Subject: Trolley for moving caravans by hand control

Hello,

We sell equipment for touring caravans. Many of our customers can no longer push their van onto its pitch or into the drive. We want a small tracked, motor-driven trolley that carries the caravan's nose and is driven from a radio handset. The handset, the charger and the bracket on the drawbar come from us separately.

It has to move trailers of up to 1,500 kg, with up to 300 kg resting on it, over paving, gravel and short grass and up a 10% slope. Loaded, it should go at 5 to 10 m/min, so that the user can walk beside it. It must turn on the spot under the nose, and the caravan must be free to pitch and roll on it by at least 12 degrees. A charge should last half an hour of ordinary manoeuvring. If the user lets go, or the power fails, it must stop and stay put on that same slope, even with a flat battery.

It travels in the front locker, so it must fit in 450 x 500 x 350 mm and weigh no more than 25 kg. It stands in the rain, so the electrics must meet IP65.

Our bracket has a slot for a plate 72 mm wide and 5 mm thick, and is locked with a 9 mm linchpin. That can't change, as thousands are already fitted.

We expect 2,000 a year and need a factory cost below 600 euros. The maker has a general metal shop with machining, sheet metal and welding, an assembly hall, and the usual subcontractors for castings, forgings, profiles, plastics, rubber, finishing and electronics.

Please send us a proposal.

Kind regards

The designer's answer:

**What the slope and the nose ask for**

On 10%, trailer and trolley pull back with 1,521 kg x 9.81 x 0.0995 = 1,484 N. I allow 2% of the trailer's weight for rolling, 294 N, so the tracks must push 1,778 N. At a pitch radius of 53 mm that is 47 Nm a track. Standing still takes 39 Nm. Turning on the spot scrubs the tracks sideways: at a friction of 0.8 it takes about 0.8 x 3,150 N x 256 mm / 4 = 161 Nm, or 33 Nm a track at 259 mm between tracks. The climb sizes the drive.

**Where the nose stands**

The caravan must swivel, pitch and roll. A turntable with a cross joint would do it, but it stacks up, and the higher the joint, the sooner a pull tips the trolley. One 35 mm ball gives all three freedoms with its centre 188 mm above the ground. Under 2,950 N its bronze seat sees 7.9 MPa over 372 mm² of projected area, where greased phosphor bronze bears about 25 in slow movement.

The ball stands 62 mm ahead of mid-length. In the middle, the trolley would rear at 3,150 N x 128 / 188 = 2.1 kN, below the motors' peak push of 2.6 kN. Placed ahead, it takes 3.1 kN when driven tower-first. The price is 1.2 kN tower-last, so heavy pulls are made tower-first.

If it is forced tower-last, it rears until the tower's collar meets the socket's rim, just past 17 degrees. At the 2.5 kN that the tracks can grip, I estimate 20 kN on the rim and 17 kN lifting the ball. A steel ring, locked by four set screws, is therefore meant to hold the ball's housing down; at about 4.3 kN a screw, the dog points, the ring's groove and the body's lips are still to be worked out. The ball must move to the middle and the wheels stand 307 mm apart: it then rears only at 3,150 N x 153.6 / 188 = 2.57 kN, 2% past that grip but short of the motors' peak push, so it is to be tested on rough paving. If it rears there, the ball must sit lower. Length grows to 445 mm, turning to 40 Nm a track. The drive's layout is still to be worked out for this: the chain would come to 51.2 links, and the nearest even number, 52, needs the axle 3.9 mm further out, past its 2 mm of travel. The chain would also clear a long spacer by only 0.3 mm, and the bars would reach 97 mm past the cross shafts instead of 72.

**A motor inside each track**

A gearmotor with its brake is 114 mm long. Two end to end in the centre body would need 228 mm where there are now 86, and the trolley would be 582 mm wide against the 500 allowed. Side by side they would still need 114 mm across, and 120 mm of the body's 290 mm length. So each lies crosswise inside the loop of its track, in an extruded side profile with 116 mm from mounting face to outer wall.

**From 21 Nm to 48 Nm**

The 60 mm planetary gearhead that fits there gives 21 Nm, less than half of what is needed, so it can't sit on the axle. An 06B chain from 11 to 26 teeth brings 0.152 Nm x 200 x 0.70 x 2.36 x 0.96 to 48 Nm, with 70 Nm for short peaks. The peak chain pull is 31 Nm / 16.9 mm = 1.8 kN, a fifth of the chain's breaking load. The shaft's far end runs in a bearing 10 mm from the chain line, which spares the gearhead most of that pull.

**Standing still without current**

A worm gear that locks itself is less than 50% efficient; the planetary has 70%, and the battery would have to grow to match. A shorted motor only slows the creep. So each motor has a spring-applied brake of 0.3 Nm. Through the ratio of 473 it holds 142 Nm a track, against the 39 needed.

**Tracks and wheels**

The track is a rubber toothed belt, 150 mm wide, on an endless aramid cord. A V-guide on its inside takes the side loads of turning, in grooves in the wheels and in three acetal rollers on the ground run. An endless track with a guide can't be slid over wheels with closed grooves, so each wheel's toothed ring is split there, and its outer half follows the track.

The wheels turn on 6004 bearings on fixed 20 mm axles. Each axle moves 2 mm either way: the drive axle sets the chain, then the idler sets the track.

**A frame of extrusions**

A welded steel frame would be cheap to start but heavy, and large castings would need costly dies. At 2,000 a year and 600 euros, extrusion suits the centre body, the side profiles and the wheel hubs: the section brings the ribs, tray slots and screw ports, and sawing and light machining do the rest.

Two 20 mm shafts of 7075 aluminium tie the three units together. The tower stands just ahead of the front shaft, which carries 105% of the load at rest: 1,550 N an end x 85 mm = 132 Nm, or 168 MPa, a third of the yield strength. Just before the trolley rears it is about 2.2 kN an end and 240 MPa, still under half.

**How the other pieces are made**

- End caps and oval covers are moulded in ASA, which stands sunlight. One cap mould serves both ends; die-cut panels carry the differences.
- The toothed halves are moulded in glass-filled nylon, 16,000 a year, then turned, so that mould draft doesn't tilt the track.
- Bars, plates, tray and chain wheels are laser-cut; the chain wheels are then hardened.
- Axles, spacers, rollers and the ball joint's pieces are turned.
- The tower is a 51 mm tube with a laser-cut plate and ear, welded and galvanised. The plate's nose droops as a lead-in to the bracket.
- Guide clips are stamped from stainless strip.
- Gearmotors, chains, bearings, battery, receiver and linchpin are bought.

**Power and cables**

The pack is 14.8 V and 6.6 Ah. The two motor bridges are limited to 18 A each, so 36 A stays below the 40 A fuse and the pack's 45 A. Each motor's 7 mm lead passes from side profile to body in a rubber sleeve. The 12 mm bore lets its plugs through, and a web inside stretches over them and then seals round the lead. No cable runs outside. The receiver sits behind the plastic rear cap, because the aluminium body would screen it.

**Assembly and service**

Each track unit is built on the bench: rollers, gearmotor, then pinion, chain and drive wheel together, inner bar, idler and inner cover. The units slide onto the cross shafts. The track goes on from the side, followed by the outer wheel halves, bars, clips and covers. The socket plate slides under the body's lips, and the tray goes in from the rear. The main plugs and the fuse are just inside the front mouth, so taking off one cap reaches them. The tower drops in last.

**Check against the brief**

- 1,500 kg up 10%: the torque is missed on gravel and grass, and to be tested on paving. The motors give 48 Nm for 10 minutes at a time against 47, and that leaves almost nothing for the friction of the tracks and rollers themselves. With 5% for rolling, gravel and grass ask 59 Nm, which the motors give only as a short peak. Grip is met only on paving, with about 210 kg or more on the tower at a friction of 0.8; gravel and grass would need 0.7 even under the full 300 kg. It is missed for light noses (100 kg climbs about 4%) and missed tower-last. The gearmotors must give 59 / (2.36 x 0.96) = 26 Nm plus track friction, and may grow longer and dearer. Beyond 2 mm more length the side profiles must widen, with 30 mm a side to spare. As only load adds grip, may slopes be gentler for light noses and on gravel and grass?
- 300 kg on the tower: shafts and ball seat have margin; the rest of the load path is to be tested.
- Speed: met at the motors' rated 14.4 V, 6.0 m/min loaded and 7.5 free. Missed on a nearly empty pack: at 11 V, where the controller still drives, it is 7.5 x 11 / 14.4 - 1.5 = 4.2 loaded. The stronger gearmotors must be wound to reach 5 there.
- Turning on the spot: met on paving, 33 Nm against 48, or 40 on the longer tracks, with a full swivel; to be tested on gravel and grass.
- Pitch and roll: met, 17 degrees. With 12 degrees of both at once the ball tilts by 16.9, so the collar stands 31.8 mm above the ball's centre, as at 31 mm it would meet the rim at 15.5 degrees. The steel ring opens to 41 mm to clear the ball's neck.
- Stop and hold: met on paving with the tower end uphill, 142 Nm against 39, with a flat battery too. Missed with that end downhill: a 1,500 kg caravan brings 1.46 kN to the ball, past the 1.2 kN at which the trolley rears. Missed too with less than about 170 kg on the tower, as the tracks slide. In both cases the caravan's handbrake is needed. A spring, held off only while the trolley drives, must pull it by cable; force, travel and room are to be worked out, and how a lever that latches is let off again. Stopping downhill, and holding on gravel and grass, are to be tested.
- Half an hour: to be tested. 97.7 Wh / 195 W, an assumed average, is 30 minutes, with no reserve; at their rated 12.5 A each, the motors would empty the pack in 16. The pack must grow to leave a reserve for ageing; its size and room are to be worked out from the measured draw.
- Size: met, 394 x 440 x 307 mm with the axles fully out and the linchpin in; the longer tracks make it 445 mm long, against 450, and wider side profiles may add up to 60 mm across.
- Mass: met, 20.6 kg as modelled. Longer tracks, stronger gearmotors, the larger pack and the handbrake's spring are to be weighed against the 4.4 kg left.
- IP65: to be tested.
- Bracket: met for the slot, with a plate 72 mm wide of 4.76 mm stock. The 9 mm linchpin has 11 mm holes, 49 mm from the tower's axis; that they line up with the bracket isn't shown, and I need its drawing from you.
- Cost: not costed; it must be set against the 600 euros before release, stronger gearmotors and larger pack included. Extrusions, the shared cap mould, and side profiles and tracks that fit either side serve it.

Another weak spot: the brakes have no hand release. With a flat battery the caravan's handbrake must go on first, as the tracks hold nothing once the nose is lifted. Then the caravan goes onto its jockey wheel, and the trolley is carried away.

**Rearing and sliding on the slope**

The model that follows doesn't yet have the middle ball on longer tracks, the handbrake's spring, the stronger gearmotors or the larger pack. The changes against rearing and sliding hold up its release, even for trials; torque, speed and the pack hold up the series.

design.py (build123d, millimetres) builds the pieces and their assembly, and ends with product, the parts list, where each made piece names the folder of its shop programs. Its other words: bodies: what moves as one, the first standing still; joins: how the copies of a body hold; joints: a tree, each at 0 in the pose drawn; holds_by: the pair that keeps a setting, or hand, or load; flexible: thin and springy; couples: gears, screws, belts and cables; rolls: how it runs on the floor; cables: drawn only; order: each copy with the way it comes from, and how far; show: about six seconds of the product at work; along: threaded on before the wire is fixed; carries: the load of its use; yearly: how many are made in a year; spec: the ratings, loads, sizes and flows of such a product; turn: leaves its place by turning; drives: what moves each axis; tools: tool points with their payload. Part 1 of 3:

FILE: design.py
"""Robot Trolley 1500: a radio-controlled caravan mover on two rubber tracks.

The control panel and the tower are toward -x, the left track is at -y. Pieces of the centre body
and the side profile are drawn at their heights above the ground.
"""
from math import acos, asin, atan2, cos, degrees, hypot, pi, radians, sin, sqrt, tan

from build123d import *


SIDES = (-1, 1)
BASE = (Align.CENTER, Align.CENTER, Align.MIN)
TOP = (Align.CENTER, Align.CENTER, Align.MAX)
PLATE = 4.76  # stock 3/16 inch plate for 5 mm
CLEAR = {3: 3.4, 4: 4.5, 5: 5.5, 6: 6.6, 8: 8.4}

# Track: a toothed belt with the H tooth of ISO 5296 at a pitch of its own, and a moulded tread
BELT_PITCH, BELT_TEETH, WHEEL_TEETH = 12.8, 66, 26
WHEELBASE = (BELT_TEETH - WHEEL_TEETH) * BELT_PITCH / 2
AXLE_X, AXLE_Z = WHEELBASE / 2, 67
PITCH_R = WHEEL_TEETH * BELT_PITCH / (2 * pi)
TRACK_Y, TRACK_W = 129.5, 150
BELT_IN_R, BELT_OUT_R = 51.9, 56.5
CORD_T, CORD_W = 0.7, 140  # on the pitch line, behind 0.7 of nylon facing
GUIDE_ROOT, GUIDE_TIP, GUIDE_H, GUIDE_PLAY = 10, 6, 6, 0.5  # a K10 V-guide all round the inside takes the side loads of steering
GUIDE_R = BELT_IN_R - GUIDE_H
GUIDE_FLOOR = GUIDE_R - GUIDE_PLAY
TOOTH_H, TOOTH_ROOT, TOOTH_TIP = 2.3, 6, 4.3
LUG_PITCH, LUG_PHASE, LUG_ROOT, LUG_TIP = 2 * BELT_PITCH, BELT_PITCH / 4, 13, 7.5
WHEEL_ANGLE = 90 - degrees(LUG_PHASE / PITCH_R) - (WHEEL_TEETH // 4) * 360 / WHEEL_TEETH
LUG_GAPS, GAP_TOP, GAP_FOOT = (23.5, -5, -33.5), 11, 3
LUG_RAMP, LUG_DROP = 14.5, 4.5
LUG_ROWS = range(-(BELT_TEETH // 4), BELT_TEETH // 4 + 1)

# Centre body
BODY_L, BODY_FLOOR, BODY_TOP, BODY_WALL = 290, 32, 172, 3
TRUNK_Y, TRUNK_CORNER, NECK_Y, LEDGE_Z = 46, 5, 43, (113, 118)
WING_Y, WING_UNDER, WING_EDGE, WING_FLAT, WING_SKIN = 92, 145, 150.5, 44, 3.2
WING_R = ((WING_Y - WING_FLAT) ** 2 + (BODY_TOP - WING_EDGE) ** 2) / (2 * (BODY_TOP - WING_EDGE))
RIB_COUNT, RIB_FIRST, RIB_STEP, RIB_DEPTH = 7, 19, 4.2, 0.7
DECK_Z, DECK_T, LIP_Y, LIP_Z, LIP_SLOT_Y = 160, 4, 41, 165.1, 47.3
PORTS = ((-55, 156.5), (55, 156.5), (0, 43.5))
PORT_D, PORT_BOSS, PORT_SLIT = 3.3, 8.6, 1.8
RAIL_Y, PAD_Y, PAD_Z, TRAY_Z, TRAY_SLOT = 39, 41, 50, 83, 2
SHAFT_X, SHAFT_D, SHAFT_HOLE = 56.5, 20, 20.24  # drilled 51/64 inch
DUCT_X, DUCT_Z, DUCT_HOLE, DUCT_LEAD = -60, 97, 16, 1

# End caps
GASKET_T, GASKET_FITTED, CAP_STOP_D, SEAL_WASHER_T, SEAL_RIB = 2, 1.3, 7.5, 1.2, 2
CAP_X = BODY_L / 2 + GASKET_FITTED
CAP_WALL, CAP_PROUD, CAP_DRAFT = 3, 0.5, 1.5
NOSE_X, NOSE_Z, NOSE_R = 38, 92, 190
RECESS_Y, BROW_X, BROW_Z = 39, 10, 170
PANEL_TOP, PANEL_FOOT = (21, 157), (32, 99)
PANEL_LEAN = degrees(atan2(PANEL_FOOT[0] - PANEL_TOP[0], PANEL_TOP[1] - PANEL_FOOT[1]))
PANEL_W, PANEL_H, PANEL_T, PANEL_MARGIN = 75, 56, 1.5, 1.5
PANEL_PLANE = Plane((PANEL_FOOT[0], 0, PANEL_FOOT[1]), x_dir=(0, 1, 0), z_dir=(cos(radians(PANEL_LEAN)), 0, sin(radians(PANEL_LEAN))))
NOSE_BOSS_X, NOSE_BOSS_R = 16.5, 12
CONTROL_Y, CONTROL_UP, CONTROL_HOLE = 22, 15, 18.5
CONTROL_Z = PANEL_FOOT[1] + CONTROL_UP - 1
FRONT_HOLES = ((CONTROL_Y, 12.2), (-CONTROL_Y, 5.1))
REAR_HOLES = ((CONTROL_Y, 8.2),)
GROOVES = ((86, 74), (76, 72), (66, 68))
BROW_POCKETS, BROW_PITCH = 5, 16
BROW_POCKET = (BROW_X - CAP_WALL, BROW_PITCH - CAP_WALL, 6.5)
BROW_POCKET_Z = DECK_Z + 0.5 + BROW_POCKET[2] / 2
WELL_D, WELL_BOSS = 10, 14.4
SHOULDER_Z, SHOULDER_R, SHOULDER_T = 121, 7.5, 2.4
LABEL_X, LABEL_SIZE = 120, (48, 81, 0.25)

# Tower
TOWER_X, HEIGHT = -62, 295
SOCKET_PLATE, SOCKET_DRAIN = (120, 94), 8
SOCKET_D, SOCKET_TOP, SOCKET_BORE, SOCKET_BEAD, SOCKET_BEAD_R = 60, 212, 47.2, 3, 4.5  # the weld's fillet is a turned lip
SOCKET_Z = DECK_Z + PLATE
LIP_SCREW_Y, LIP_TAP, LIP_DRILL = 44, 18, 20  # through lip and deck
SET_SCREW_Z, SET_SCREW_L, SET_SCREW_DOG = 205, 8, (5.5, 2)
FOOT_D, FOOT_Z, FOOT_H = 47, 176.5, 18
RETAINER_Z, RETAINER_H = FOOT_Z + FOOT_H, 15.5
RETAINER_BORES, RETAINER_GROOVE = (34, 41), (43, 5.8)
RETAINER_GROOVE_LOW = SET_SCREW_Z - RETAINER_Z - RETAINER_GROOVE[1] / 2
BALL_D, BALL_Z, BALL_CUT, BALL_PLAY = 35, 188, 13, 0.1
SOCKET_H, SOCKET_FLOOR, SOCKET_WELL = SOCKET_TOP - SOCKET_Z, FOOT_Z - SOCKET_Z, 30
FOOT_LOW, FOOT_HIGH, SOCKET_BALL_R = FOOT_Z - BALL_Z, FOOT_Z + FOOT_H - BALL_Z, (BALL_D + BALL_PLAY) / 2
SEAT_D, SEAT_GROOVE = 41, (38.1, 2.7)
SEAT_FIT, SEAT_HOLE = 0.04, 27
STUD_NECK, STUD_FLATS, STUD_THREAD, STUD_THREAD_L = 25, 22, 16, 18
COLLAR_Z, COLLAR_H, COLLAR_SPIGOT = 219.8, 12, 7
COLLAR_PLAIN, COLLAR_BEAD, COLLAR_BEAD_R = 7.5, 1, 2.5  # the weld's bead is turned on the collar
DRAIN_X, DRAIN_D = 18, 4
STUD_SHOULDER, STUD_FLAT_H, STUD_RELIEF = COLLAR_Z - BALL_Z, 16, (13, 4)
TUBE_D, TUBE_WALL = 51, 3
TUBE_Z, COLLAR_SPIGOT_D = COLLAR_Z + COLLAR_H, TUBE_D - 2 * TUBE_WALL - 0.5
TUBE_L = HEIGHT - PLATE - TUBE_Z
TONGUE_W, TONGUE_BACK, TONGUE_TAPER, TONGUE_NOSE_X, TONGUE_NOSE_R, TONGUE_HOLE = 72, 39, -33, -62, 25, 14
DROOP_X, DROOP, DROOP_R = -60, 5, 6
DROOP_ALLOWANCE = radians(DROOP) * (DROOP_R + 0.43 * PLATE)
EAR_X, EAR_R, EAR_HOLE, EAR_DROP, EAR_ROOT, EAR_W = 49, 15, 11, 14, 11, 54
PIN_D, PIN_L, PIN_HEAD, RING_R, RING_WIRE, RING_HINGE, RING_LEAN = 9, 41, (14, 14, 12), 24, 2.5, 8, 8
PIN_TURN = 15
TILT = 17  # 12 degrees of pitch and roll at once; the collar meets the socket's rim half a degree further on

# Side profile and bars
PROFILE_IN, PROFILE_OUT, PROFILE_BAND, CHANNEL_Y = 80, 203, 206, 200
PROFILE_LOW, PROFILE_TOP, BAND_Z, FLOOR_Z = 22, 115.5, 102.5, (44, 47)
PROFILE_WALL, PROFILE_ROOF = 6, 3.5
ROOF_CHANNEL = (13, 10, 3.5)  # clears the track's guide
FACE_LINES = (36.5, 43, 91)
LEG_OUT = PROFILE_OUT - PROFILE_WALL
PROFILE_HALF, WAIST_HALF, SKIRT_HALF, SKIRT_Z = 83, 72.5, 79, 40
BAR_W, BAR_START, BAR_END, BAR_CORNER, BAR_HOLE = 40, 5, 157.5, 9, 20.3
INNER_BAR_Y, INNER_BAR_T, INNER_BAR_W, INNER_BAR_NOSE = 59, 6.35, 48, 22
INNER_FACE = INNER_BAR_Y - INNER_BAR_T
KEEL, CREST, KEEL_X = 36, 45, (66, 106)
# Each axle moves TAKE_UP either way: inboard by a jack screw through its end, outboard with its bar, which is slotted under the bolt.
# The drive axle sets the chain to 2 mm of sag, then the idler sets the track to 450 N a run. The screws lean, so that a key passes the track's edge.
TAKE_UP, JACK_D, JACK_L, JACK_TIP, JACK_Y, JACK_LEAN = 2, 5, 20, 3.8, 55.4, 4
JACK_SEAT, JACK_SLIT = BAR_HOLE / 2 + TAKE_UP + 1.5, JACK_D + 0.4
SPACER_D, SPACER_BORE, SEAL_SEAT, SEAL_Z = 28, 20.3, 2.8, 0.8
DOWEL_D, DOWEL_L, DOWEL_FITS = 23, 5.5, (-0.04, 0.04)  # the long spacers' spigots slide in the inner bar and are pressed in the profile
SHORT_SPACER_D = 30
DUCT_L, DUCT_D, DUCT_BORE, DUCT_WEB = PROFILE_IN - TRUNK_Y, 19, 12, 2
DUCT_SPIGOTS, DUCT_SQUEEZE, LEAD_HOLE = (BODY_WALL + 1, PROFILE_WALL + 1), 0.35, 6.4
SHIM_T = 1  # DIN 988, picked in steps of 0.1 to take up the play along the cross shafts and the axles
SHORT_SPACER_L, LONG_SPACER_L = INNER_FACE - SHIM_T - TRUNK_Y, PROFILE_IN - INNER_BAR_Y
SHAFT_L, SHAFT_LEAD, SHAFT_TAP, SHAFT_DRILL = 2 * CHANNEL_Y, 0.6, 18, 23
ROLLER_XS, ROLLER_Z, ROLLER_D, ROLLER_PIN_D, ROLLER_BORE = (-SHAFT_X, 0, SHAFT_X), 30, 25, 12, 12.3
ROLLER_PIN_L = LEG_OUT - PROFILE_IN - PROFILE_WALL
ROLLER_Y, ROLLER_L = PROFILE_IN + PROFILE_WALL + 0.5, ROLLER_PIN_L - 1
ROLLER_TAP, ROLLER_DRILL = 11, 15
CLIP_X, CLIP_SCREW_PITCH, CLIP_SCREW_Z, CLIP_TOP = 71, 14, 108, 144
INNER_CLIP_X, INNER_CLIP_Z = 35, 106
CLIP_T, CLIP_BASE_W, CLIP_FACE_W, CLIP_WING, CLIP_FLARE, CLIP_WING_Z, CLIP_RELIEF = 1.9, 26, 17, 5.5, 35, 119, 3
CLIP_BEND = radians(CLIP_FLARE) * (CLIP_T + 0.38 * CLIP_T)
CLIP_LOW, CLIP_SHOULDER, CLIP_WING_LOW, CLIP_HIGH = (z - CLIP_SCREW_Z for z in (BAND_Z, CLIP_WING_Z - CLIP_RELIEF, CLIP_WING_Z, CLIP_TOP))
CLIP_NECK = CLIP_FACE_W - 2

# Wheels, on 6004 bearings (ISO 15)
BEARING_D, BEARING_W, AXLE_D = 42, 12, 20
HUB_Y = INNER_BAR_Y + SHIM_T
HUB_L = CHANNEL_Y - SHIM_T - HUB_Y
HUB_D, HUB_BORE, HUB_SPIGOT = 47.5, 40, 47
HUB_SEAT, AXLE_FIT = BEARING_D - 0.02, AXLE_D - 0.01  # N7 for the turning rings, g6 for the standing ones
LOBE_W, LOBE_R, LOBE_END_R, LOBE_BOLT_R = 10, 36, 34, 29.5
HALF_W, HALF_WALL, HALF_DRAFT, HALF_RIB = 62, 3, 0.6, 2
LOBE_FROM, LOBE_TO = HUB_L - 2 * HALF_W + HALF_WALL, HUB_L - HALF_WALL
LOBE_TAP, LOBE_DRILL = 13, 17
WHEEL_R, GROOVE_R, GROOVE_TOP, GROOVE_FOOT, GROOVE_ROUND = 51.85, 49.3, 6.6, 4.7, 0.8
WHEEL_MID = HUB_Y + HUB_L - HALF_W
HALF_BORE, HALF_GRIP = HUB_D + 0.3, 8  # bore and teeth are turned parallel, but for the width that the chuck holds
RIM_R, RIM_FLUTE = GROOVE_R - 3, (3, 1.6)  # the rim is 3 thick, and fluted under each tooth
PEG_R, PEG_MARK = 37, (11, 0.4)
PEG_WELL, PEG_BOSS, PEG_FLOOR, INSERT_D, INSERT_L = 7.4, 11.6, 8, 5, 8  # the wells take the heads of M4 screws
ROLLER_GUIDE = WHEEL_MID - ROLLER_Y
ROLLER_WAIST = ROLLER_D / 2 - (BELT_IN_R - TOOTH_H - GUIDE_FLOOR)
AXLE_Y = (INNER_FACE - 3, CHANNEL_Y + PLATE + 3)
CIRCLIP_GROOVE = (19, 1.3)  # DIN 471 for a 20 mm shaft
AXLE_L = AXLE_Y[1] - AXLE_Y[0]
AXLE_GROOVE = INNER_FACE - AXLE_Y[0] - CIRCLIP_GROOVE[1] - 0.1
JACK_PLANE = Plane((0, 0, JACK_Y - AXLE_Y[0]), x_dir=(0, 1, 0), z_dir=(cos(radians(JACK_LEAN)), 0, -sin(radians(JACK_LEAN))))
JACK_TOP = JACK_L - (JACK_SEAT - JACK_TIP / 2 * sin(radians(JACK_LEAN))) / cos(radians(JACK_LEAN))

# Drive: planetary gearmotor with a parking brake, and 06B roller chain (ISO 606)
MOTOR_Z, GEARBOX, MOTOR, MOTOR_PILOT, MOTOR_PCD = 78, (60, 52), (58, 46), (32, 2.5), 50
BRUSH_CAP_L, BRAKE_COVER = 15, (52, 16)  # the cover shuts in a flat spring-applied brake, 48 x 14, on the motor's rear shaft
MOTOR_WINDOW, LEAD_IN = GEARBOX[0] + 0.04, 0.4
MOTOR_PLATE, MOTOR_BOLTS, SUNK_HEAD = (83, 66), (68, 50), 11.2
SPLINES, SPLINE_MINOR, SPLINE_MAJOR, SPLINE_W = 6, 13, 16, 3.5  # ISO 14, 6 x 13 x 16
PINION_Z, PINION_L, PINION_HUB = 3, 16, 22
# The shaft's end runs in a 6901 bearing (ISO 15) in the inner bar, which takes 63% of the chain's pull: 770 N rated, and leaves 450 N to the gearhead
SUPPORT_BORE, SUPPORT_D, SUPPORT_W, SUPPORT_LIP, SUPPORT_SHIM = 12, 24, 6, (20.5, 1), (18, 1.2)
SUPPORT_SEAT, SUPPORT_Y = SUPPORT_D - 0.02, INNER_FACE + SUPPORT_LIP[1]
OUTPUT_L = PROFILE_IN - SUPPORT_Y + 0.6
CHAIN_PITCH, CHAIN_ROLLER, CHAIN_INNER, CHAIN_PLATE, CHAIN_LINKS, CHAIN_Y = 9.525, 6.35, 5.72, 8.2, 46, 67
PINION_TEETH, CHAIN_WHEEL_TEETH = 11, 26
SEAT_R, SEATING_ANGLE, FLANK_FACTOR, TIP_RISE = 3.3, 135, 0.15, 2  # between the least and the largest tooth gap of ISO 606
PINION_TOOTH_Z = PROFILE_IN - CHAIN_Y
PINION_FACE = (PINION_TOOTH_Z - PINION_Z - 2.6, PINION_TOOTH_Z - PINION_Z + 2.6)
GLAND_D, GLAND_X, GLAND_Z = 12, (17, 26), BRUSH_CAP_L / 2 - GEARBOX[1] - MOTOR[1]
HUB_SHOULDER = CHAIN_Y + PLATE / 2 - HUB_Y
GEAR_RATIO = 200

# Oval covers
COVER_R, COVER_H, COVER_WALL, COVER_FLANGE, COVER_SCREW = 50.5, 14, 2, 6, 40
DOME_R, BADGE_R, BADGE_DEPTH = 44.5, (18, 16), 2
HOOD_W, HOOD_H, HOOD_FROM = 32, 8.5, 33
SCREW_WELL, SCREW_RING, SCREW_FLOOR = 9.4, (13.6, 8), 2.5
SHIELD_H, SHIELD_SCREW_X = 5.6, 92
GUARD_R, GUARD_ENDS, GUARD_MIDDLE, GUARD_X = (45.5, 47.4), 74, PROFILE_IN - 0.7, 100  # the inner cover's skirt closes round the chain
DUCT_OPENINGS, DUCT_OPENING = [(i * DUCT_X, DUCT_Z - AXLE_Z) for i in SIDES], DUCT_D + 0.5
SHIELD_OPENINGS = [((i * SHAFT_X, 0), SHORT_SPACER_D + 2) for i in SIDES] + [(at, DUCT_OPENING) for at in DUCT_OPENINGS]

# Electrics
TRAY_SIZE = (BODY_L + 2, 85, 1.52)
TRAY_TOP = TRAY_Z + TRAY_SIZE[2]
BOARD_X, BOARD_SIZE, BOARD_HOLES, STANDOFF_L = -80, (124, 74, 1.6), (114, 64), 8
BOARD_Z = TRAY_Z + STANDOFF_L
BOARD_TOP = BOARD_Z + BOARD_SIZE[2]
# The fuse and the plugs of battery, motors, brakes and panel stand within 25 mm of the body's front mouth
POWER_SOCKET, FUSE_PEG, MOTOR_SOCKETS = (-55, 18.5), (-55, -1.5), ((-41, -16), (-41, 16))
SIGNAL_SOCKETS, CHARGE_SOCKET = ((-55, -20.5), (56, -20.5)), (56, 20.5)
BRAKE_SOCKETS, XH_PITCH = [(-39.5, side * 4.5) for side in SIDES], 2.5  # three ways, unlike the other plugs; the middle one is empty
XT60, XT60_PLUG, XT60_PITCH, XH_H, XH_PLUG = (8.2, 15.8, 15.5), 8.5, 7.2, 7, 3
XT30, XT30_PLUG, XT30_PITCH = (5.2, 10.2, 10.7), 6, 5
BATTERY_X, BATTERY_SIZE = 44, (82, 68, 59)
PAD_SIZE, PAD_FITTED = (60, 40, 6), 4
STRAP_T, STRAP_R, STRAP_W, STRAP_FOOT, STRAP_GAP = 1.21, 1.5, 40, 16, 0.5
STRAP_SCREW_X = BATTERY_SIZE[0] / 2 + STRAP_GAP + 11
STRAP_IN, STRAP_H = BATTERY_SIZE[0] / 2 + STRAP_GAP, BATTERY_SIZE[2] + PAD_FITTED
RECEIVER_X, RECEIVER_SIZE, RECEIVER_SCREW_Y = 126, (28, 40, 12), 26
POWER_WIRE, SIGNAL_WIRE, MOTOR_LEAD = 3.4, 1.4, 7
BUNG_TAB, TETHER_T, TETHER_W, TETHER_REACH = 7, 0.8, 3, 11
BUTTON_SEAL_T, BUTTON_SEAL_FITTED = 1, 0.7


# Places and outlines that several pieces share

def across(way, x, y, z, angle=None):
    """A place whose z points along y (way = 1) or against it; its x lies at angle from +x toward +z, or so that its y is up."""
    a = radians((90 + 90 * way) if angle is None else angle)
    return Location(Plane((x, y, z), x_dir=(cos(a), 0, sin(a)), z_dir=(0, way, 0)))


def polar(r, angle):
    return r * cos(radians(angle)), r * sin(radians(angle))


def wing_point(angle, grow=0):
    """The point (y, z) of the wing's skin at an angle from the top."""
    return WING_FLAT + (WING_R + grow) * sin(radians(angle)), BODY_TOP - WING_R + (WING_R + grow) * cos(radians(angle))


def wing_at(y, grow=0):
    return wing_point(degrees(asin((y - WING_FLAT) / (WING_R + grow))), grow)


def body_envelope(grow=0):
    """The T-shaped outline of the centre body, grown all round."""
    low, under, g = BODY_FLOOR - grow, WING_UNDER - grow, 0.4 * grow
    tip, crown = wing_at(WING_Y + grow, grow), wing_point(0, grow)
    with BuildSketch() as s:
        with BuildLine():
            Polyline(crown, (0, crown[1]), (0, low), (TRUNK_Y - TRUNK_CORNER + g, low), (TRUNK_Y + grow, BODY_FLOOR + TRUNK_CORNER - g),
                     (TRUNK_Y + grow, LEDGE_Z[0] + g), (NECK_Y + grow, LEDGE_Z[1] + g), (NECK_Y + grow, under), (tip[0], under), tip)
            RadiusArc(tip, crown, -(WING_R + grow))
        make_face()
        mirror(about=Plane.YZ)
    return s.sketch


def body_section():
    wall, neck, under_deck = TRUNK_Y - BODY_WALL, NECK_Y - BODY_WALL, DECK_Z - DECK_T
    floor, wing_floor, back = BODY_FLOOR + BODY_WALL, WING_UNDER + BODY_WALL, LIP_SLOT_Y + WING_SKIN
    rail = TRAY_Z + TRAY_SLOT
    with BuildSketch() as hollows:
        Polygon((0, floor), (wall - 3.2, floor), (wall, floor + 3.2), (wall, PAD_Z), (PAD_Y, PAD_Z + 2), (PAD_Y, TRAY_Z - 4), (RAIL_Y, TRAY_Z - 2),
                (RAIL_Y, TRAY_Z), (wall, TRAY_Z), (wall, rail), (RAIL_Y, rail), (RAIL_Y, rail + 2.5), (wall, rail + 2.5),
                (wall, LEDGE_Z[0] - 1), (neck, LEDGE_Z[1] - 1), (neck, under_deck), (0, under_deck), align=None)
        with BuildLine():
            inner, outer = wing_at(back, -WING_SKIN), wing_at(WING_Y - 5, -WING_SKIN)
            Polyline(inner, (back, under_deck), (NECK_Y, under_deck), (NECK_Y, wing_floor), (outer[0], wing_floor), outer)
            RadiusArc(outer, inner, -(WING_R - WING_SKIN))
        make_face()
        # Deck channel, with the slot under the lip
        Polygon((0, DECK_Z), (LIP_SLOT_Y, DECK_Z), (LIP_SLOT_Y, LIP_Z), (LIP_Y, LIP_Z), (LIP_Y, BODY_TOP + 1), (0, BODY_TOP + 1), align=None)
        # Ribs
        for k in range(RIB_COUNT):
            a = RIB_FIRST + k * RIB_STEP
            Polygon(wing_point(a, -RIB_DEPTH), wing_point(a + 2.2, 0.3), wing_point(a - 0.5, 0.3), align=None)
        mirror(about=Plane.YZ)
        # Screw ports, on their stems
        with Locations(*PORTS):
            Circle(PORT_BOSS / 2, mode=Mode.SUBTRACT)
        with Locations((0, (floor + PORTS[2][1]) / 2 - 1)):
            Rectangle(4, PORTS[2][1] - floor, mode=Mode.SUBTRACT)
        with Locations(*[(side * (back + 1), PORTS[1][1] + 0.5) for side in SIDES]):
            Rectangle(4, 4, mode=Mode.SUBTRACT)
        with Locations(*PORTS):
            Circle(PORT_D / 2)
        with Locations(*[Location(port, angle) for port, angle in zip(PORTS, (180, 0, 90))]):
            Rectangle(PORT_BOSS / 2 + 0.5, PORT_SLIT, align=(Align.MIN, Align.CENTER))
    with BuildSketch() as s:
        add(body_envelope())
        add(hollows.sketch, mode=Mode.SUBTRACT)
    return s.sketch


def chain_radius(teeth):
    return CHAIN_PITCH / (2 * sin(pi / teeth))


def chain_teeth(teeth):
    """A 06B tooth outline (ISO 606) with a roller seat on +x; each flank leaves its seat on a tangent, at the pressure angle."""
    r, step = chain_radius(teeth), 360 / teeth
    seating, flank = SEATING_ANGLE - 90 / teeth, FLANK_FACTOR * CHAIN_ROLLER * (teeth + 2)
    chord, half, pressure = r * cos(pi / teeth), CHAIN_PITCH / 2, 90 - (step + seating) / 2
    (out, sink), (reach, drop) = polar(SEAT_R, pressure), polar(SEAT_R + flank, pressure)
    foot, land = half - out, half - reach + sqrt(flank ** 2 - (TIP_RISE + drop) ** 2)

    def on_tooth(k, up, along):
        return polar(hypot(chord + up, along), (k + 0.5) * step + degrees(atan2(along, chord + up)))

    with BuildSketch() as s:
        with BuildLine():
            for k in range(teeth):
                ThreePointArc(on_tooth(k - 1, -sink, foot), polar(r - SEAT_R, k * step), on_tooth(k, -sink, -foot))
                RadiusArc(on_tooth(k, -sink, -foot), on_tooth(k, TIP_RISE, -land), -flank)
                Line(on_tooth(k, TIP_RISE, -land), on_tooth(k, TIP_RISE, land))
                RadiusArc(on_tooth(k, TIP_RISE, land), on_tooth(k, -sink, foot), -flank)
        make_face()
    return s.sketch


def chain_rollers():
    """The rollers' centres, anticlockwise from the far end of the chain wheel, whose centre is the origin."""
    big, small, centre = chain_radius(CHAIN_WHEEL_TEETH), chain_radius(PINION_TEETH), Vector(-AXLE_X, MOTOR_Z - AXLE_Z)
    toward, spread = degrees(atan2(centre.Y, centre.X)), degrees(acos((big - small) / centre.length))
    upper, lower = toward - spread, toward + spread
    leave, wrap = (upper - WHEEL_ANGLE) * CHAIN_WHEEL_TEETH / 360, 2 * spread * PINION_TEETH / 360
    strand = (CHAIN_LINKS - wrap - (360 - 2 * spread) * CHAIN_WHEEL_TEETH / 360) / 2
    on_wheel, on_pinion = (lambda a: Vector(polar(big, a))), (lambda a: centre + Vector(polar(small, a)))
    points = []
    for k in range(CHAIN_LINKS):
        n = k - leave
        if n <= 0 or n >= 2 * strand + wrap:
            points.append(on_wheel(WHEEL_ANGLE + (k if n <= 0 else k - CHAIN_LINKS) * 360 / CHAIN_WHEEL_TEETH))
        elif n < strand:
            points.append(on_wheel(upper) + (on_pinion(upper) - on_wheel(upper)) * (n / strand))
        elif n < strand + wrap:
            points.append(on_pinion(upper + (n - strand) * 360 / PINION_TEETH))
        else:
            points.append(on_pinion(lower) + (on_wheel(lower) - on_pinion(lower)) * ((n - strand - wrap) / strand))
    return points


_seated = chain_rollers()[CHAIN_LINKS // 2]
PINION_ANGLE = degrees(atan2(_seated.Y - (MOTOR_Z - AXLE_Z), _seated.X + AXLE_X))
GEARBOX_HOLES = [polar(MOTOR_PCD / 2, a) for a in (45, 135, 225, 315)]
MOTOR_PLATE_HOLES = [(i * MOTOR_BOLTS[0] / 2, j * MOTOR_BOLTS[1] / 2) for i in SIDES for j in SIDES]
PROFILE_BORES = [(0, MOTOR_Z, MOTOR_WINDOW, LEAD_IN), *[(i * SHAFT_X, AXLE_Z, DOWEL_D, LEAD_IN) for i in SIDES], *[(i * DUCT_X, DUCT_Z, DUCT_HOLE, DUCT_LEAD) for i in SIDES]]
LOBE_HOLES = [polar(LOBE_BOLT_R, a) for a in (0, 90, 180, 270)]
PEGS = [polar(PEG_R, a) for a in (45, 135, 225, 315)]
COVER_HOLES = [(i * COVER_SCREW, j * COVER_SCREW) for j in SIDES for i in SIDES]
CLIP_SCREW_XS = [i * CLIP_X + j * CLIP_SCREW_PITCH / 2 for i in SIDES for j in SIDES]
INNER_CLIP_SCREW_XS = [i * INNER_CLIP_X + j * CLIP_SCREW_PITCH / 2 for i in SIDES for j in SIDES]
STANDOFFS = [(BOARD_X + i * BOARD_HOLES[0] / 2, j * BOARD_HOLES[1] / 2) for i in SIDES for j in SIDES]
INNER_BAR_TAPS = [(i * SHIELD_SCREW_X, 0) for i in SIDES] + [(x, INNER_CLIP_Z - AXLE_Z) for x in INNER_CLIP_SCREW_XS]
STRAP_SCREWS = [(BATTERY_X + i * STRAP_SCREW_X, j * STRAP_W / 4) for i in SIDES for j in SIDES]
RECEIVER_SCREWS = [(RECEIVER_X, j * RECEIVER_SCREW_Y) for j in SIDES]


def turned(*points):
    """The solid of a half section (radius, z) about z; a third number is the radius of an arc to that point."""
    with BuildPart() as p:
        with BuildSketch(Plane.XZ):
            with BuildLine():
                for start, end in zip(points, points[1:] + points[:1]):
                    RadiusArc(start[:2], end[:2], end[2]) if end[2:] else Line(start[:2], end)
            make_face()
        revolve(axis=Axis.Z)
    return p.part


def guide_half(r, play=GUIDE_PLAY):
    """Half the width of the track's guide, or of a groove for it, at r from the line of the axles."""
    return GUIDE_TIP / 2 + (r - GUIDE_R) * (GUIDE_ROOT - GUIDE_TIP) / (2 * GUIDE_H) + play


def spline_section(play=0, minor=SPLINE_MINOR):
    with BuildSketch() as s:
        with PolarLocations(0, SPLINES // 2, angular_range=180):
            Rectangle(2 * SPLINE_MAJOR, SPLINE_W - play)
        Circle(SPLINE_MAJOR / 2 - 3 * play, mode=Mode.INTERSECT)
        Circle((minor - play) / 2)
    return s.sketch


def sleeve(outer, bore, length, edge=0.4):
    """A ring standing on z = 0 with all four edges chamfered."""
    with BuildPart() as p:
        with BuildSketch():
            Circle(outer / 2)
            Circle(bore / 2, mode=Mode.SUBTRACT)
        extrude(amount=length)
        if edge:
            chamfer(p.edges().filter_by(GeomType.CIRCLE), edge)
    return p.part


# Centre body

def make_centre_body():
    with BuildPart() as p:
        extrude(Plane.YZ * body_section(), amount=BODY_L / 2, both=True)
        with BuildSketch(Plane.XZ):
            with Locations(*[(i * SHAFT_X, AXLE_Z) for i in SIDES]):
                Circle(SHAFT_HOLE / 2)
            with Locations((DUCT_X, DUCT_Z)):
                Circle(DUCT_HOLE / 2)
        extrude(amount=TRUNK_Y + 1, both=True, mode=Mode.SUBTRACT)
        with Locations(*[(TOWER_X, side * LIP_SCREW_Y, BODY_TOP) for side in SIDES]):
            add(turned((0, 1), (2, 1), (2, -LIP_TAP), (1.65, -LIP_TAP), (1.65, -LIP_DRILL), (0, -LIP_DRILL - 1)), mode=Mode.SUBTRACT)
    return p.part


def cap_block(inset=0):
    """The end cap before hollowing, or the same less a wall: the body's outline, drawn out to a spherical nose."""
    with BuildPart() as p:
        extrude(Plane.YZ * body_envelope(CAP_PROUD - inset), amount=NOSE_X + 1, dir=(1, 0, 0), taper=CAP_DRAFT)
        with Locations((NOSE_X - NOSE_R, 0, NOSE_Z)):
            Sphere(NOSE_R - inset, rotation=(0, 0, 180), mode=Mode.INTERSECT)
    return p.part


def cap_recess(grow=0):
    """What is taken from the cap's middle: the brow, the ledge, the panel's bed and the lip under it; the nose's boss stays."""
    far, high, slope = NOSE_X + 8, BODY_TOP + 8, tan(radians(CAP_DRAFT))
    ledge = lambda x: (x, PANEL_TOP[1] - grow + (PANEL_TOP[0] - x) * slope)
    brow = BROW_Z if not grow else DECK_Z + 0.5 - grow
    foot = (PANEL_FOOT[0] - 0.9 * grow, PANEL_FOOT[1] - 0.8 * grow)
    with BuildPart() as boss:
        with Locations((NOSE_BOSS_X, 0, PANEL_FOOT[1])):
            Cylinder(NOSE_BOSS_R - grow, high - PANEL_FOOT[1], align=BASE, rotation=(0, 0, 180))
        with BuildSketch(Plane.XZ):
            Polygon(ledge(0), ledge(far), (far, high + 1), (0, high + 1), align=None)
        extrude(amount=NOSE_BOSS_R + 1, both=True, mode=Mode.SUBTRACT)
    with BuildPart() as p:
        with BuildSketch(Plane.XZ):
            Polygon((-2, high), (-2, brow + 2 * slope), (BROW_X - grow, brow - BROW_X * slope), ledge(BROW_X - grow), ledge(PANEL_TOP[0] - 0.9 * grow),
                    foot, (far, foot[1] - 0.7 * (far - foot[0])), (far, high), align=None)
        extrude(amount=WING_Y, both=True)
        with BuildSketch():
            near, wide = RECESS_Y + grow, RECESS_Y + grow + far * slope
            Polygon((-3, -near), (far + 1, -wide), (far + 1, wide), (-3, near), align=None)
        extrude(amount=high + 1, mode=Mode.INTERSECT)
        add(boss.part, mode=Mode.SUBTRACT)
    return p.part


def cap_room(inset=CAP_WALL):
    with BuildPart() as p:
        add(cap_block(inset))
        add(cap_recess(inset), mode=Mode.SUBTRACT)
    return p.part


def make_end_cap():
    with BuildPart() as blank:
        add(cap_block())
        nose = blank.faces().filter_by(GeomType.SPHERE)[0]
        fillet(nose.edges(), 1.5)
    with BuildPart() as fittings:
        with BuildSketch(Plane.YZ):
            with Locations(*PORTS):
                Circle(WELL_BOSS / 2)
        extrude(amount=NOSE_X, taper=-1)
        # Stops for the tray
        with BuildSketch(Plane.YZ):
            with Locations(*[(side * (TRUNK_Y - 5), TRAY_Z + TRAY_SIZE[2] / 2) for side in SIDES]):
                Rectangle(10, 1.6)
            # Ribs that press the gasket round the end of the slot under each lip
            for side in SIDES:
                with Locations((side * (RECESS_Y + LIP_SLOT_Y + SEAL_RIB + 2) / 2, DECK_Z - CAP_WALL / 2)):
                    Rectangle(LIP_SLOT_Y + SEAL_RIB - RECESS_Y - 2, SEAL_RIB)
                with Locations((side * (LIP_SLOT_Y + SEAL_RIB / 2), DECK_Z - 1)):
                    Rectangle(SEAL_RIB, BODY_TOP - DECK_Z, align=(Align.CENTER, Align.MIN))
        extrude(amount=NOSE_X, taper=-0.6)
    with BuildPart() as room:
        add(cap_room())
        add(fittings.part, mode=Mode.SUBTRACT)
    with BuildPart() as grooves:
        with BuildSketch(Plane.YZ.offset(NOSE_X - 9)):
            for z, length in GROOVES:
                with Locations((0, z)):
                    SlotOverall(length, 2.8)
        extrude(amount=10, taper=-3)
        with Locations((NOSE_X - NOSE_R, 0, NOSE_Z)):
            Sphere(NOSE_R - 1.3, rotation=(0, 0, 180), mode=Mode.SUBTRACT)
    with BuildPart() as shoulders:
        with BuildSketch(Plane.YZ):
            with BuildLine():
                root, inner = NECK_Y - 1.5, SHOULDER_R - SHOULDER_T
                Polyline((NECK_Y, SHOULDER_Z + inner), (root, SHOULDER_Z + inner), (root, SHOULDER_Z + SHOULDER_R), (NECK_Y, SHOULDER_Z + SHOULDER_R))
                RadiusArc((NECK_Y, SHOULDER_Z + SHOULDER_R), (NECK_Y + SHOULDER_R, SHOULDER_Z), SHOULDER_R)
                Line((NECK_Y + SHOULDER_R, SHOULDER_Z), (NECK_Y + inner, SHOULDER_Z))
                RadiusArc((NECK_Y + inner, SHOULDER_Z), (NECK_Y, SHOULDER_Z + inner), -inner)
            make_face()
        extrude(amount=NOSE_X, dir=(1, 0, 0), taper=0.6)
        mirror(about=Plane.XZ)
        with Locations((NOSE_X - NOSE_R, 0, NOSE_Z)):
            Sphere(NOSE_R - 2, rotation=(0, 0, 180), mode=Mode.INTERSECT)
    with BuildPart() as p:
        add(blank.part)
        add(shoulders.part)
        add(cap_recess(), mode=Mode.SUBTRACT)
        add(room.part, mode=Mode.SUBTRACT)
        add(grooves.part, mode=Mode.SUBTRACT)
        # Screw wells
        with BuildSketch(Plane.YZ.offset(CAP_WALL)):
            with Locations(*PORTS):
                Circle(WELL_D / 2)
        extrude(amount=NOSE_X, taper=-1, mode=Mode.SUBTRACT)
        # Stops that set the gasket's squeeze
        with BuildSketch(Plane.YZ):
            with Locations(*PORTS):
                Circle(CAP_STOP_D / 2)
        extrude(amount=-GASKET_FITTED)
        with BuildSketch(Plane.YZ):
            with Locations(*PORTS):
                Circle(CLEAR[4] / 2)
        extrude(amount=CAP_WALL, both=True, mode=Mode.SUBTRACT)
        # Pockets in the brow, which face the deck
        with BuildSketch(Plane.YZ):
            with Locations((0, BROW_POCKET_Z)), GridLocations(BROW_PITCH, 0, BROW_POCKETS, 1):
                RectangleRounded(*BROW_POCKET[1:], 1)
        extrude(amount=BROW_POCKET[0], taper=CAP_DRAFT, mode=Mode.SUBTRACT)
        # Openings behind the panel
        with BuildSketch(Plane.YZ.offset(PANEL_TOP[0])):
            with Locations(*[(side * CONTROL_Y, CONTROL_Z) for side in SIDES]):
                Circle(CONTROL_HOLE / 2)
        extrude(amount=NOSE_X - PANEL_TOP[0], taper=-CAP_DRAFT, mode=Mode.SUBTRACT)
    return p.part


def gasket_outline():
    wall, neck, floor = TRUNK_Y - BODY_WALL, NECK_Y - BODY_WALL - 1, BODY_FLOOR + BODY_WALL + 1
    with BuildSketch() as window:
        Polygon((0, floor), (wall - 4, floor), (wall, floor + 4), (wall, LEDGE_Z[0] - 2), (neck, LEDGE_Z[1] - 2), (neck, DECK_Z - DECK_T - 1), (0, DECK_Z - DECK_T - 1), align=None)
        mirror(about=Plane.YZ)
        with Locations((0, PORTS[2][1] - 5)):
            SlotCenterToCenter(10, 14, rotation=90, mode=Mode.SUBTRACT)
    with BuildSketch() as s:
        add(body_envelope(0.4))
        add(window.sketch, mode=Mode.SUBTRACT)
        with Locations((0, DECK_Z)):
            Rectangle(2 * LIP_Y, 20, align=(Align.CENTER, Align.MIN), mode=Mode.SUBTRACT)
        with Locations(*PORTS):
            Circle(CAP_STOP_D / 2, mode=Mode.SUBTRACT)
    return s.sketch


def make_cap_gasket():
    """Closed-cell EPDM foam, squeezed by 35%."""
    with BuildPart() as p:
        extrude(gasket_outline(), amount=GASKET_T, dir=(0, 0, 1))
    return p.part


def panel_outline(holes):
    """A panel with its notch round the nose's boss; holes: (x, diameter)."""
    top, lean = PANEL_MARGIN + PANEL_H, sin(radians(PANEL_LEAN))
    tip = (PANEL_FOOT[0] - NOSE_BOSS_X - NOSE_BOSS_R) / lean
    flank = lambda y: (sqrt(NOSE_BOSS_R ** 2 - (NOSE_BOSS_R - (y - tip) * lean) ** 2) + 0.6, y)
    with BuildSketch() as notch:
        with BuildLine():
            low, high = flank(tip + 4), flank(top + 1)
            ThreePointArc(low, flank(tip + 18), high)
            Line(high, (-high[0], high[1]))
            ThreePointArc(*[(-x, y) for x, y in (high, flank(tip + 18), low)])
            ThreePointArc((-low[0], low[1]), (0, tip - 0.8), low)
        make_face()
    with BuildSketch() as s:
        with Locations((0, PANEL_MARGIN + PANEL_H / 2)):
            RectangleRounded(PANEL_W, PANEL_H, 2)
        add(notch.sketch, mode=Mode.SUBTRACT)
        for x, d in holes:
            with Locations((x, CONTROL_UP)):
                Circle(d / 2, mode=Mode.SUBTRACT)
    return s.sketch


def make_control_panel():
    with BuildPart() as p:
        extrude(panel_outline(FRONT_HOLES), amount=PANEL_T, dir=(0, 0, 1))
    return p.part


def make_charging_panel():
    with BuildPart() as p:
        extrude(panel_outline(REAR_HOLES), amount=PANEL_T, dir=(0, 0, 1))
    return p.part


def make_rating_label():
    with BuildPart() as p:
        with BuildSketch():
            RectangleRounded(*LABEL_SIZE[:2], 2)
        extrude(amount=LABEL_SIZE[2])
    return p.part


def make_cross_shaft():
    with BuildPart() as p:
        Cylinder(SHAFT_D / 2, SHAFT_L)
        chamfer(p.edges().filter_by(GeomType.CIRCLE), SHAFT_LEAD)
        for end in SIDES:
            with Locations(Plane((0, 0, end * SHAFT_L / 2), z_dir=(0, 0, end))):
                add(turned((0, 0), (4.3, 0), (4, -0.3), (4, -SHAFT_TAP), (3.4, -SHAFT_TAP), (3.4, -SHAFT_DRILL), (0, -SHAFT_DRILL - 1.2)), mode=Mode.SUBTRACT)
    return p.part


def make_short_spacer():
    """Its cone crushes an O-ring into the corner between the cross shaft and the centre body."""
    with BuildPart() as p:
        add(sleeve(SHORT_SPACER_D, SPACER_BORE, SHORT_SPACER_L))
        Cone(SHAFT_D / 2 + SEAL_SEAT, SHAFT_D / 2, SEAL_SEAT, align=BASE, mode=Mode.SUBTRACT)
    return p.part


def make_long_spacer():
    """Its spigots dowel the inner bar (below z = 0) to the side profile, so that the gearmotor's two bearings are in line."""
    bore, r, end = SPACER_BORE / 2, SPACER_D / 2, LONG_SPACER_L + DOWEL_L
    slide, tight = ((DOWEL_D + fit) / 2 for fit in DOWEL_FITS)
    return turned((bore + 0.4, -DOWEL_L), (slide - 0.4, -DOWEL_L), (slide, 0.4 - DOWEL_L), (slide, 0), (r, 0), (r, LONG_SPACER_L), (tight, LONG_SPACER_L),
                  (tight, end - 0.4), (tight - 0.4, end), (bore + 0.4, end), (bore, end - 0.4), (bore, 0.4 - DOWEL_L))


def make_cable_grommet():
    """A rubber sleeve from the centre body to a side profile; its web stretches over the motor's plug and seals round the lead."""
    bore, neck, start, end = DUCT_BORE / 2, DUCT_HOLE / 2 + DUCT_SQUEEZE, -DUCT_SPIGOTS[0], DUCT_L + DUCT_SPIGOTS[1]
    return turned((LEAD_HOLE / 2, start), (neck - 1, start), (neck, start + 1), (neck, 0), (DUCT_D / 2, 0), (DUCT_D / 2, DUCT_L), (neck, DUCT_L), (neck, end - 2),
                  (neck - 1.2, end), (bore, end), (bore, start + DUCT_WEB + 3), (LEAD_HOLE / 2, start + DUCT_WEB))


# Tower

def make_socket_plate():
    with BuildPart() as p:
        with BuildSketch():
            RectangleRounded(*SOCKET_PLATE, 2)
            with Locations(*[(0, side * (LIP_SCREW_Y + 3)) for side in SIDES]):
                SlotCenterToCenter(6, 4.3, rotation=90, mode=Mode.SUBTRACT)
            Circle(SOCKET_DRAIN / 2, mode=Mode.SUBTRACT)  # lets rain seep out of the socket
        extrude(amount=PLATE)
    return p.part


def make_socket():
    r, bore = SOCKET_D / 2, SOCKET_BORE / 2
    with BuildPart() as p:
        add(turned((0, 0), (r + SOCKET_BEAD, 0), (r + SOCKET_BEAD, 0.6), (r, SOCKET_BEAD + 0.6, -SOCKET_BEAD_R), (r, SOCKET_H - 0.5), (r - 0.5, SOCKET_H), (bore + 0.8, SOCKET_H),
                   (bore, SOCKET_H - 0.8), (bore, SOCKET_FLOOR), (0, SOCKET_FLOOR)))
        Cylinder(SOCKET_WELL / 2, SOCKET_FLOOR, align=BASE, mode=Mode.SUBTRACT)
        with Locations((0, 0, SET_SCREW_Z - SOCKET_Z)):
            Cylinder(4, SOCKET_D + 2, rotation=(90, 0, 0), mode=Mode.SUBTRACT)
            Cylinder(4, SOCKET_D + 2, rotation=(0, 90, 0), mode=Mode.SUBTRACT)
    return p.part


def make_foot():
    """The upper half of the ball's housing; its origin is the ball's centre."""
    with BuildPart() as p:
        with Locations((0, 0, FOOT_LOW)):
            Cylinder(FOOT_D / 2, FOOT_H, align=BASE)
            Cylinder(SEAT_D / 2, -FOOT_LOW, align=BASE, mode=Mode.SUBTRACT)
        chamfer([e for e in p.edges().filter_by(GeomType.CIRCLE) if abs(e.arc_center.Z) > 1], 0.6)
        Sphere(SOCKET_BALL_R, arc_size1=0, mode=Mode.SUBTRACT, align=(Align.CENTER, Align.CENTER, Align.MIN))
    return p.part


def make_retaining_ring():
    """It lies on the foot and holds it down: the dog points of the four set screws are tightened into its groove."""
    r, floor, (low, high) = FOOT_D / 2, RETAINER_GROOVE[0] / 2, (bore / 2 for bore in RETAINER_BORES)
    start, end = RETAINER_GROOVE_LOW, RETAINER_GROOVE_LOW + RETAINER_GROOVE[1]
    return turned((low, 0), (r - 0.6, 0), (r, 0.6), (r, start), (floor, start), (floor, end), (r, end), (r, RETAINER_H - 0.5), (r - 0.5, RETAINER_H), (high, RETAINER_H))


def make_ball_seat():
    """The bronze cup under the ball, with the pocket of its grease seal."""
    r = (SEAT_D + SEAT_FIT) / 2
    with BuildPart() as p:
        add(turned((SEAT_HOLE / 2, FOOT_LOW), (r - 0.4, FOOT_LOW), (r, FOOT_LOW + 0.4), (r, -0.6), (r - 0.4, 0), (SEAT_GROOVE[0] / 2, 0),
                   (SEAT_GROOVE[0] / 2, -SEAT_GROOVE[1]), (SEAT_HOLE / 2, -SEAT_GROOVE[1])))
        Sphere(SOCKET_BALL_R, mode=Mode.SUBTRACT)
    return p.part


def make_ball_stud():
    end, core = STUD_SHOULDER + STUD_THREAD_L, STUD_RELIEF[0] / 2
    with BuildPart() as p:
        Sphere(BALL_D / 2)
        split(bisect_by=Plane.XY.offset(-BALL_CUT))
        add(turned((0, 0), (STUD_NECK / 2, 0), (STUD_NECK / 2, STUD_SHOULDER), (core, STUD_SHOULDER), (core, STUD_SHOULDER + STUD_RELIEF[1]),
                   (STUD_THREAD / 2, STUD_SHOULDER + STUD_RELIEF[1]), (STUD_THREAD / 2, end - 1.5), (STUD_THREAD / 2 - 1.5, end), (0, end)))
        # Spanner flats
        with Locations(*[(0, side * (STUD_FLATS / 2 + 3), STUD_SHOULDER) for side in SIDES]):
            Box(BALL_D, 6, STUD_FLAT_H, align=TOP, mode=Mode.SUBTRACT)
    return p.part


def make_collar():
    r, spigot, end, bore = TUBE_D / 2, COLLAR_SPIGOT_D / 2, COLLAR_H + COLLAR_SPIGOT, STUD_THREAD / 2
    with BuildPart() as p:
        add(turned((bore + 0.5, 0), (r - 0.5, 0), (r, 0.5), (r, COLLAR_PLAIN), (r + COLLAR_BEAD, COLLAR_H - COLLAR_BEAD_R, -COLLAR_BEAD_R),
                   (r + COLLAR_BEAD - COLLAR_BEAD_R, COLLAR_H, -COLLAR_BEAD_R), (spigot, COLLAR_H), (spigot, end - 1), (spigot - 1, end), (bore, end), (bore, 0.5)))
        # Drain for the rain that falls through the plate's hole
        with Locations((DRAIN_X, 0)):
            Cylinder(DRAIN_D / 2, end, align=BASE, mode=Mode.SUBTRACT)
    return p.part


def make_tower_tube():
    return sleeve(TUBE_D, TUBE_D - 2 * TUBE_WALL, TUBE_L, edge=0)


def ear_outline(shoulder):
    """The ear for the linchpin, as a sketch that overlaps the shoulder it stands on."""
    with BuildSketch() as s:
        with Locations((EAR_X, 0)):
            Circle(EAR_R)
            Rectangle(EAR_X - shoulder + 2, 2 * EAR_R, align=(Align.MAX, Align.CENTER))
    return s.sketch

def tower_plate_flat():
    half = TONGUE_W / 2
    lean = degrees(atan2(half, TONGUE_TAPER - TONGUE_NOSE_X) + acos(TONGUE_NOSE_R / hypot(half, TONGUE_TAPER - TONGUE_NOSE_X)))
    dx, dy = polar(TONGUE_NOSE_R, lean)
    with BuildSketch() as s:
        with BuildLine():
            Polyline((TONGUE_NOSE_X + dx, -dy), (TONGUE_TAPER, -half), (TONGUE_BACK, -half), (TONGUE_BACK, half), (TONGUE_TAPER, half), (TONGUE_NOSE_X + dx, dy))
            ThreePointArc((TONGUE_NOSE_X + dx, dy), (TONGUE_NOSE_X - TONGUE_NOSE_R, 0), (TONGUE_NOSE_X + dx, -dy))
        make_face()
        add(ear_outline(TONGUE_BACK))
        fillet([v for v in s.vertices() if abs(v.X - TONGUE_BACK) < 0.01], 3)
        fillet([v for v in s.vertices() if abs(v.X - TONGUE_TAPER) < 0.01], 8)
        Circle(TONGUE_HOLE / 2, mode=Mode.SUBTRACT)
        with Locations((EAR_X, 0)):
            Circle(EAR_HOLE / 2, mode=Mode.SUBTRACT)
    return s.sketch


def make_tower_plate():
    """The tongue that slides into the drawbar's bracket; its nose is bent down as a lead-in."""
    hinge = Axis((DROOP_X, 0, -DROOP_R), (0, -1, 0))
    with BuildPart() as nose:
        extrude(tower_plate_flat(), amount=PLATE, dir=(0, 0, 1))
        split(bisect_by=Plane.YZ.offset(DROOP_X - DROOP_ALLOWANCE), keep=Keep.BOTTOM)
    with BuildPart() as p:
        extrude(tower_plate_flat(), amount=PLATE, dir=(0, 0, 1))
        split(bisect_by=Plane.YZ.offset(DROOP_X))
        revolve(p.faces().sort_by(Axis.X)[0], hinge, DROOP)
        add(nose.part.translate((DROOP_ALLOWANCE, 0, 0)).rotate(hinge, DROOP))
    return p.part


def make_lower_ear():
    with BuildPart() as p:
        with BuildSketch() as s:
            with Locations((EAR_ROOT, 0)):
                Rectangle(TONGUE_BACK - EAR_ROOT, EAR_W, align=(Align.MIN, Align.CENTER))
            add(ear_outline(TONGUE_BACK))
            fillet([v for v in s.vertices() if abs(v.X - TONGUE_BACK) < 0.01], 3)
            Circle(TUBE_D / 2 + 0.1, mode=Mode.SUBTRACT)
            with Locations((EAR_X, 0)):
                Circle(EAR_HOLE / 2, mode=Mode.SUBTRACT)
        extrude(amount=PLATE)
    return p.part


# Track units

def profile_section(stock=0):
    """The side profile across its length: x is the distance from the machine's middle, y the height; stock is milled from between the legs."""
    leg, roof, half = PROFILE_IN + PROFILE_WALL, PROFILE_TOP - PROFILE_ROOF, BAR_W / 2 + 0.2
    with BuildSketch() as s:
        Polygon((PROFILE_IN, PROFILE_LOW), (leg + stock, PROFILE_LOW), (leg + stock, FLOOR_Z[0]),
                (LEG_OUT - stock, FLOOR_Z[0]), (LEG_OUT - stock, PROFILE_LOW), (PROFILE_OUT, PROFILE_LOW),
                (PROFILE_OUT, AXLE_Z - half), (CHANNEL_Y, AXLE_Z - half), (CHANNEL_Y, AXLE_Z + half), (PROFILE_OUT, AXLE_Z + half), (PROFILE_OUT, BAND_Z),
                (PROFILE_BAND, BAND_Z), (PROFILE_BAND, PROFILE_TOP), (PROFILE_IN, PROFILE_TOP), align=None)
        with Locations((leg, FLOOR_Z[1])):
            RectangleRounded(LEG_OUT - 1 - leg, roof - FLOOR_Z[1], 1, align=(Align.MIN, Align.MIN), mode=Mode.SUBTRACT)
        # The roof dips under the track's guide
        mouth, floor, dip = ROOF_CHANNEL[0] / 2, ROOF_CHANNEL[1] / 2, ROOF_CHANNEL[2]
        with Locations((WHEEL_MID, PROFILE_TOP)):
            Polygon((-mouth - 3, -1), (-floor - 2, -dip - 3), (floor + 2, -dip - 3), (mouth + 3, -1), align=None)
            Polygon((-mouth, 0), (-floor, -dip), (floor, -dip), (mouth, 0), align=None, mode=Mode.SUBTRACT)
        # Lines along the face
        for z in FACE_LINES:
            with Locations((PROFILE_OUT, z)):
                RegularPolygon(0.7, 4, mode=Mode.SUBTRACT)
    return s.sketch


def make_side_profile():
    face = lambda y: Plane.XZ.offset(-y)
    with BuildPart() as p:
        extrude(Plane.YZ * profile_section(), amount=PROFILE_HALF, both=True)
        # The ends are stepped to clear the wheels
        with BuildSketch(face(PROFILE_IN)):
            Polygon((WAIST_HALF, BAND_Z), (WAIST_HALF, SKIRT_Z), (SKIRT_HALF, SKIRT_Z), (SKIRT_HALF, 0), (AXLE_X, 0), (AXLE_X, BAND_Z), align=None)
            mirror(about=Plane.YZ)
            with Locations(*[(i * SHAFT_X, AXLE_Z) for i in SIDES]):
                Circle(SHAFT_HOLE / 2)
            with Locations(*[(x, ROLLER_Z) for x in ROLLER_XS]):
                Circle(CLEAR[6] / 2)
        extrude(amount=PROFILE_BAND - PROFILE_IN, dir=(0, 1, 0), mode=Mode.SUBTRACT)
        # Outer wall: cover and clip screws
        with BuildSketch(face(PROFILE_BAND)):
            with Locations(*[(x, AXLE_Z + z) for x, z in COVER_HOLES], *[(x, CLIP_SCREW_Z) for x in CLIP_SCREW_XS]):
                Circle(2)
        extrude(amount=PROFILE_BAND - LEG_OUT + 2, dir=(0, -1, 0), mode=Mode.SUBTRACT)
        # Inner wall: the bore that pilots the gearhead, its screws, the spacers' seats, and a cable hole for either hand
        with BuildSketch(face(PROFILE_IN)):
            with Locations((0, MOTOR_Z)), Locations(*MOTOR_PLATE_HOLES):
                Circle(2.5)
        extrude(amount=PROFILE_WALL + 0.5, dir=(0, 1, 0), mode=Mode.SUBTRACT)
        for x, z, bore, lead in PROFILE_BORES:
            with Locations(across(1, x, PROFILE_IN, z)):
                add(turned((0, 0), (bore / 2 + lead, 0), (bore / 2, lead), (bore / 2, PROFILE_WALL + 0.5), (0, PROFILE_WALL + 0.5)), mode=Mode.SUBTRACT)
    return p.part


def make_axle_bar():
    """Its origin is the bolt's hole; the axle is toward +x."""
    with BuildPart() as p:
        with BuildSketch() as s:
            with Locations((BAR_START - SHAFT_X, 0)):
                Rectangle(BAR_END - BAR_START, BAR_W, align=(Align.MIN, Align.CENTER))
            chamfer(s.vertices().group_by(Axis.X)[-1], BAR_CORNER)
            fillet(s.vertices().group_by(Axis.X)[0], 1)
            SlotCenterToCenter(2 * TAKE_UP, CLEAR[8], mode=Mode.SUBTRACT)  # under the bolt's head
            with Locations((AXLE_X - SHAFT_X, 0)):
                Circle(BAR_HOLE / 2, mode=Mode.SUBTRACT)
        extrude(amount=PLATE)
    return p.part


def inner_bar_outline():
    """The bar with its forks, as it is cut; the floor of each slit is the seat of a jack screw."""
    half = INNER_BAR_W / 2
    with BuildSketch() as s:
        Rectangle(2 * (AXLE_X + INNER_BAR_NOSE), INNER_BAR_W)
        chamfer(s.vertices(), BAR_CORNER)
        # Keel and crest stiffen it against side loads on the wheels; the crest carries the inboard guide clips
        Polygon((-KEEL_X[1], -half), (-KEEL_X[0], -KEEL), (KEEL_X[0], -KEEL), (KEEL_X[1], -half),
                (KEEL_X[1], half), (KEEL_X[0], CREST), (-KEEL_X[0], CREST), (-KEEL_X[1], half), align=None)
        with Locations(*DUCT_OPENINGS):
            Circle(DUCT_OPENING / 2, mode=Mode.SUBTRACT)
        with PolarLocations(AXLE_X, 2):
            SlotCenterToCenter(2 * TAKE_UP, BAR_HOLE, mode=Mode.SUBTRACT)
            with Locations((-JACK_SEAT, 0)):
                Rectangle(JACK_SEAT + INNER_BAR_NOSE + 1, JACK_SLIT, align=(Align.MIN, Align.CENTER), mode=Mode.SUBTRACT)
    return s.sketch


def make_inner_bar():
    """z = 0 faces the wheels."""
    dowel, seat, lip, deep = DOWEL_D / 2, SUPPORT_SEAT / 2, SUPPORT_LIP[0] / 2, INNER_BAR_T - SUPPORT_LIP[1]
    with BuildPart() as p:
        extrude(inner_bar_outline(), amount=INNER_BAR_T, dir=(0, 0, 1))
        with Locations(*[(i * SHAFT_X, 0) for i in SIDES]):
            add(turned((0, 0), (dowel + LEAD_IN, 0), (dowel, LEAD_IN), (dowel, INNER_BAR_T), (0, INNER_BAR_T)), mode=Mode.SUBTRACT)
        with Locations((0, MOTOR_Z - AXLE_Z)):
            add(turned((0, 0), (seat + LEAD_IN, 0), (seat, LEAD_IN), (seat, deep), (lip, deep), (lip, INNER_BAR_T), (0, INNER_BAR_T)), mode=Mode.SUBTRACT)
        with Locations(*INNER_BAR_TAPS):
            Cylinder(2, INNER_BAR_T, align=BASE, mode=Mode.SUBTRACT)
    return p.part


def make_axle():
    """Its inner end, at z = 0, is cross-tapped for the jack screw, whose key comes from +x."""
    r, groove = AXLE_FIT / 2, CIRCLIP_GROOVE[0] / 2
    end = [(0, 0), (r - 0.5, 0), (r, 0.5), (r, AXLE_GROOVE), (groove, AXLE_GROOVE), (groove, AXLE_GROOVE + CIRCLIP_GROOVE[1]), (r, AXLE_GROOVE + CIRCLIP_GROOVE[1])]
    with BuildPart() as p:
        add(turned(*end, *[(x, AXLE_L - z) for x, z in reversed(end)]))
        with Locations(JACK_PLANE):
            Cylinder(JACK_D / 2, AXLE_D + 4, mode=Mode.SUBTRACT)
    return p.part


def hub_section():
    with BuildSketch() as s:
        Circle(HUB_D / 2)
        SlotOverall(2 * LOBE_R, LOBE_W)
        SlotOverall(2 * LOBE_R, LOBE_W, rotation=90)
        Circle(HUB_BORE / 2, mode=Mode.SUBTRACT)
    return s.sketch
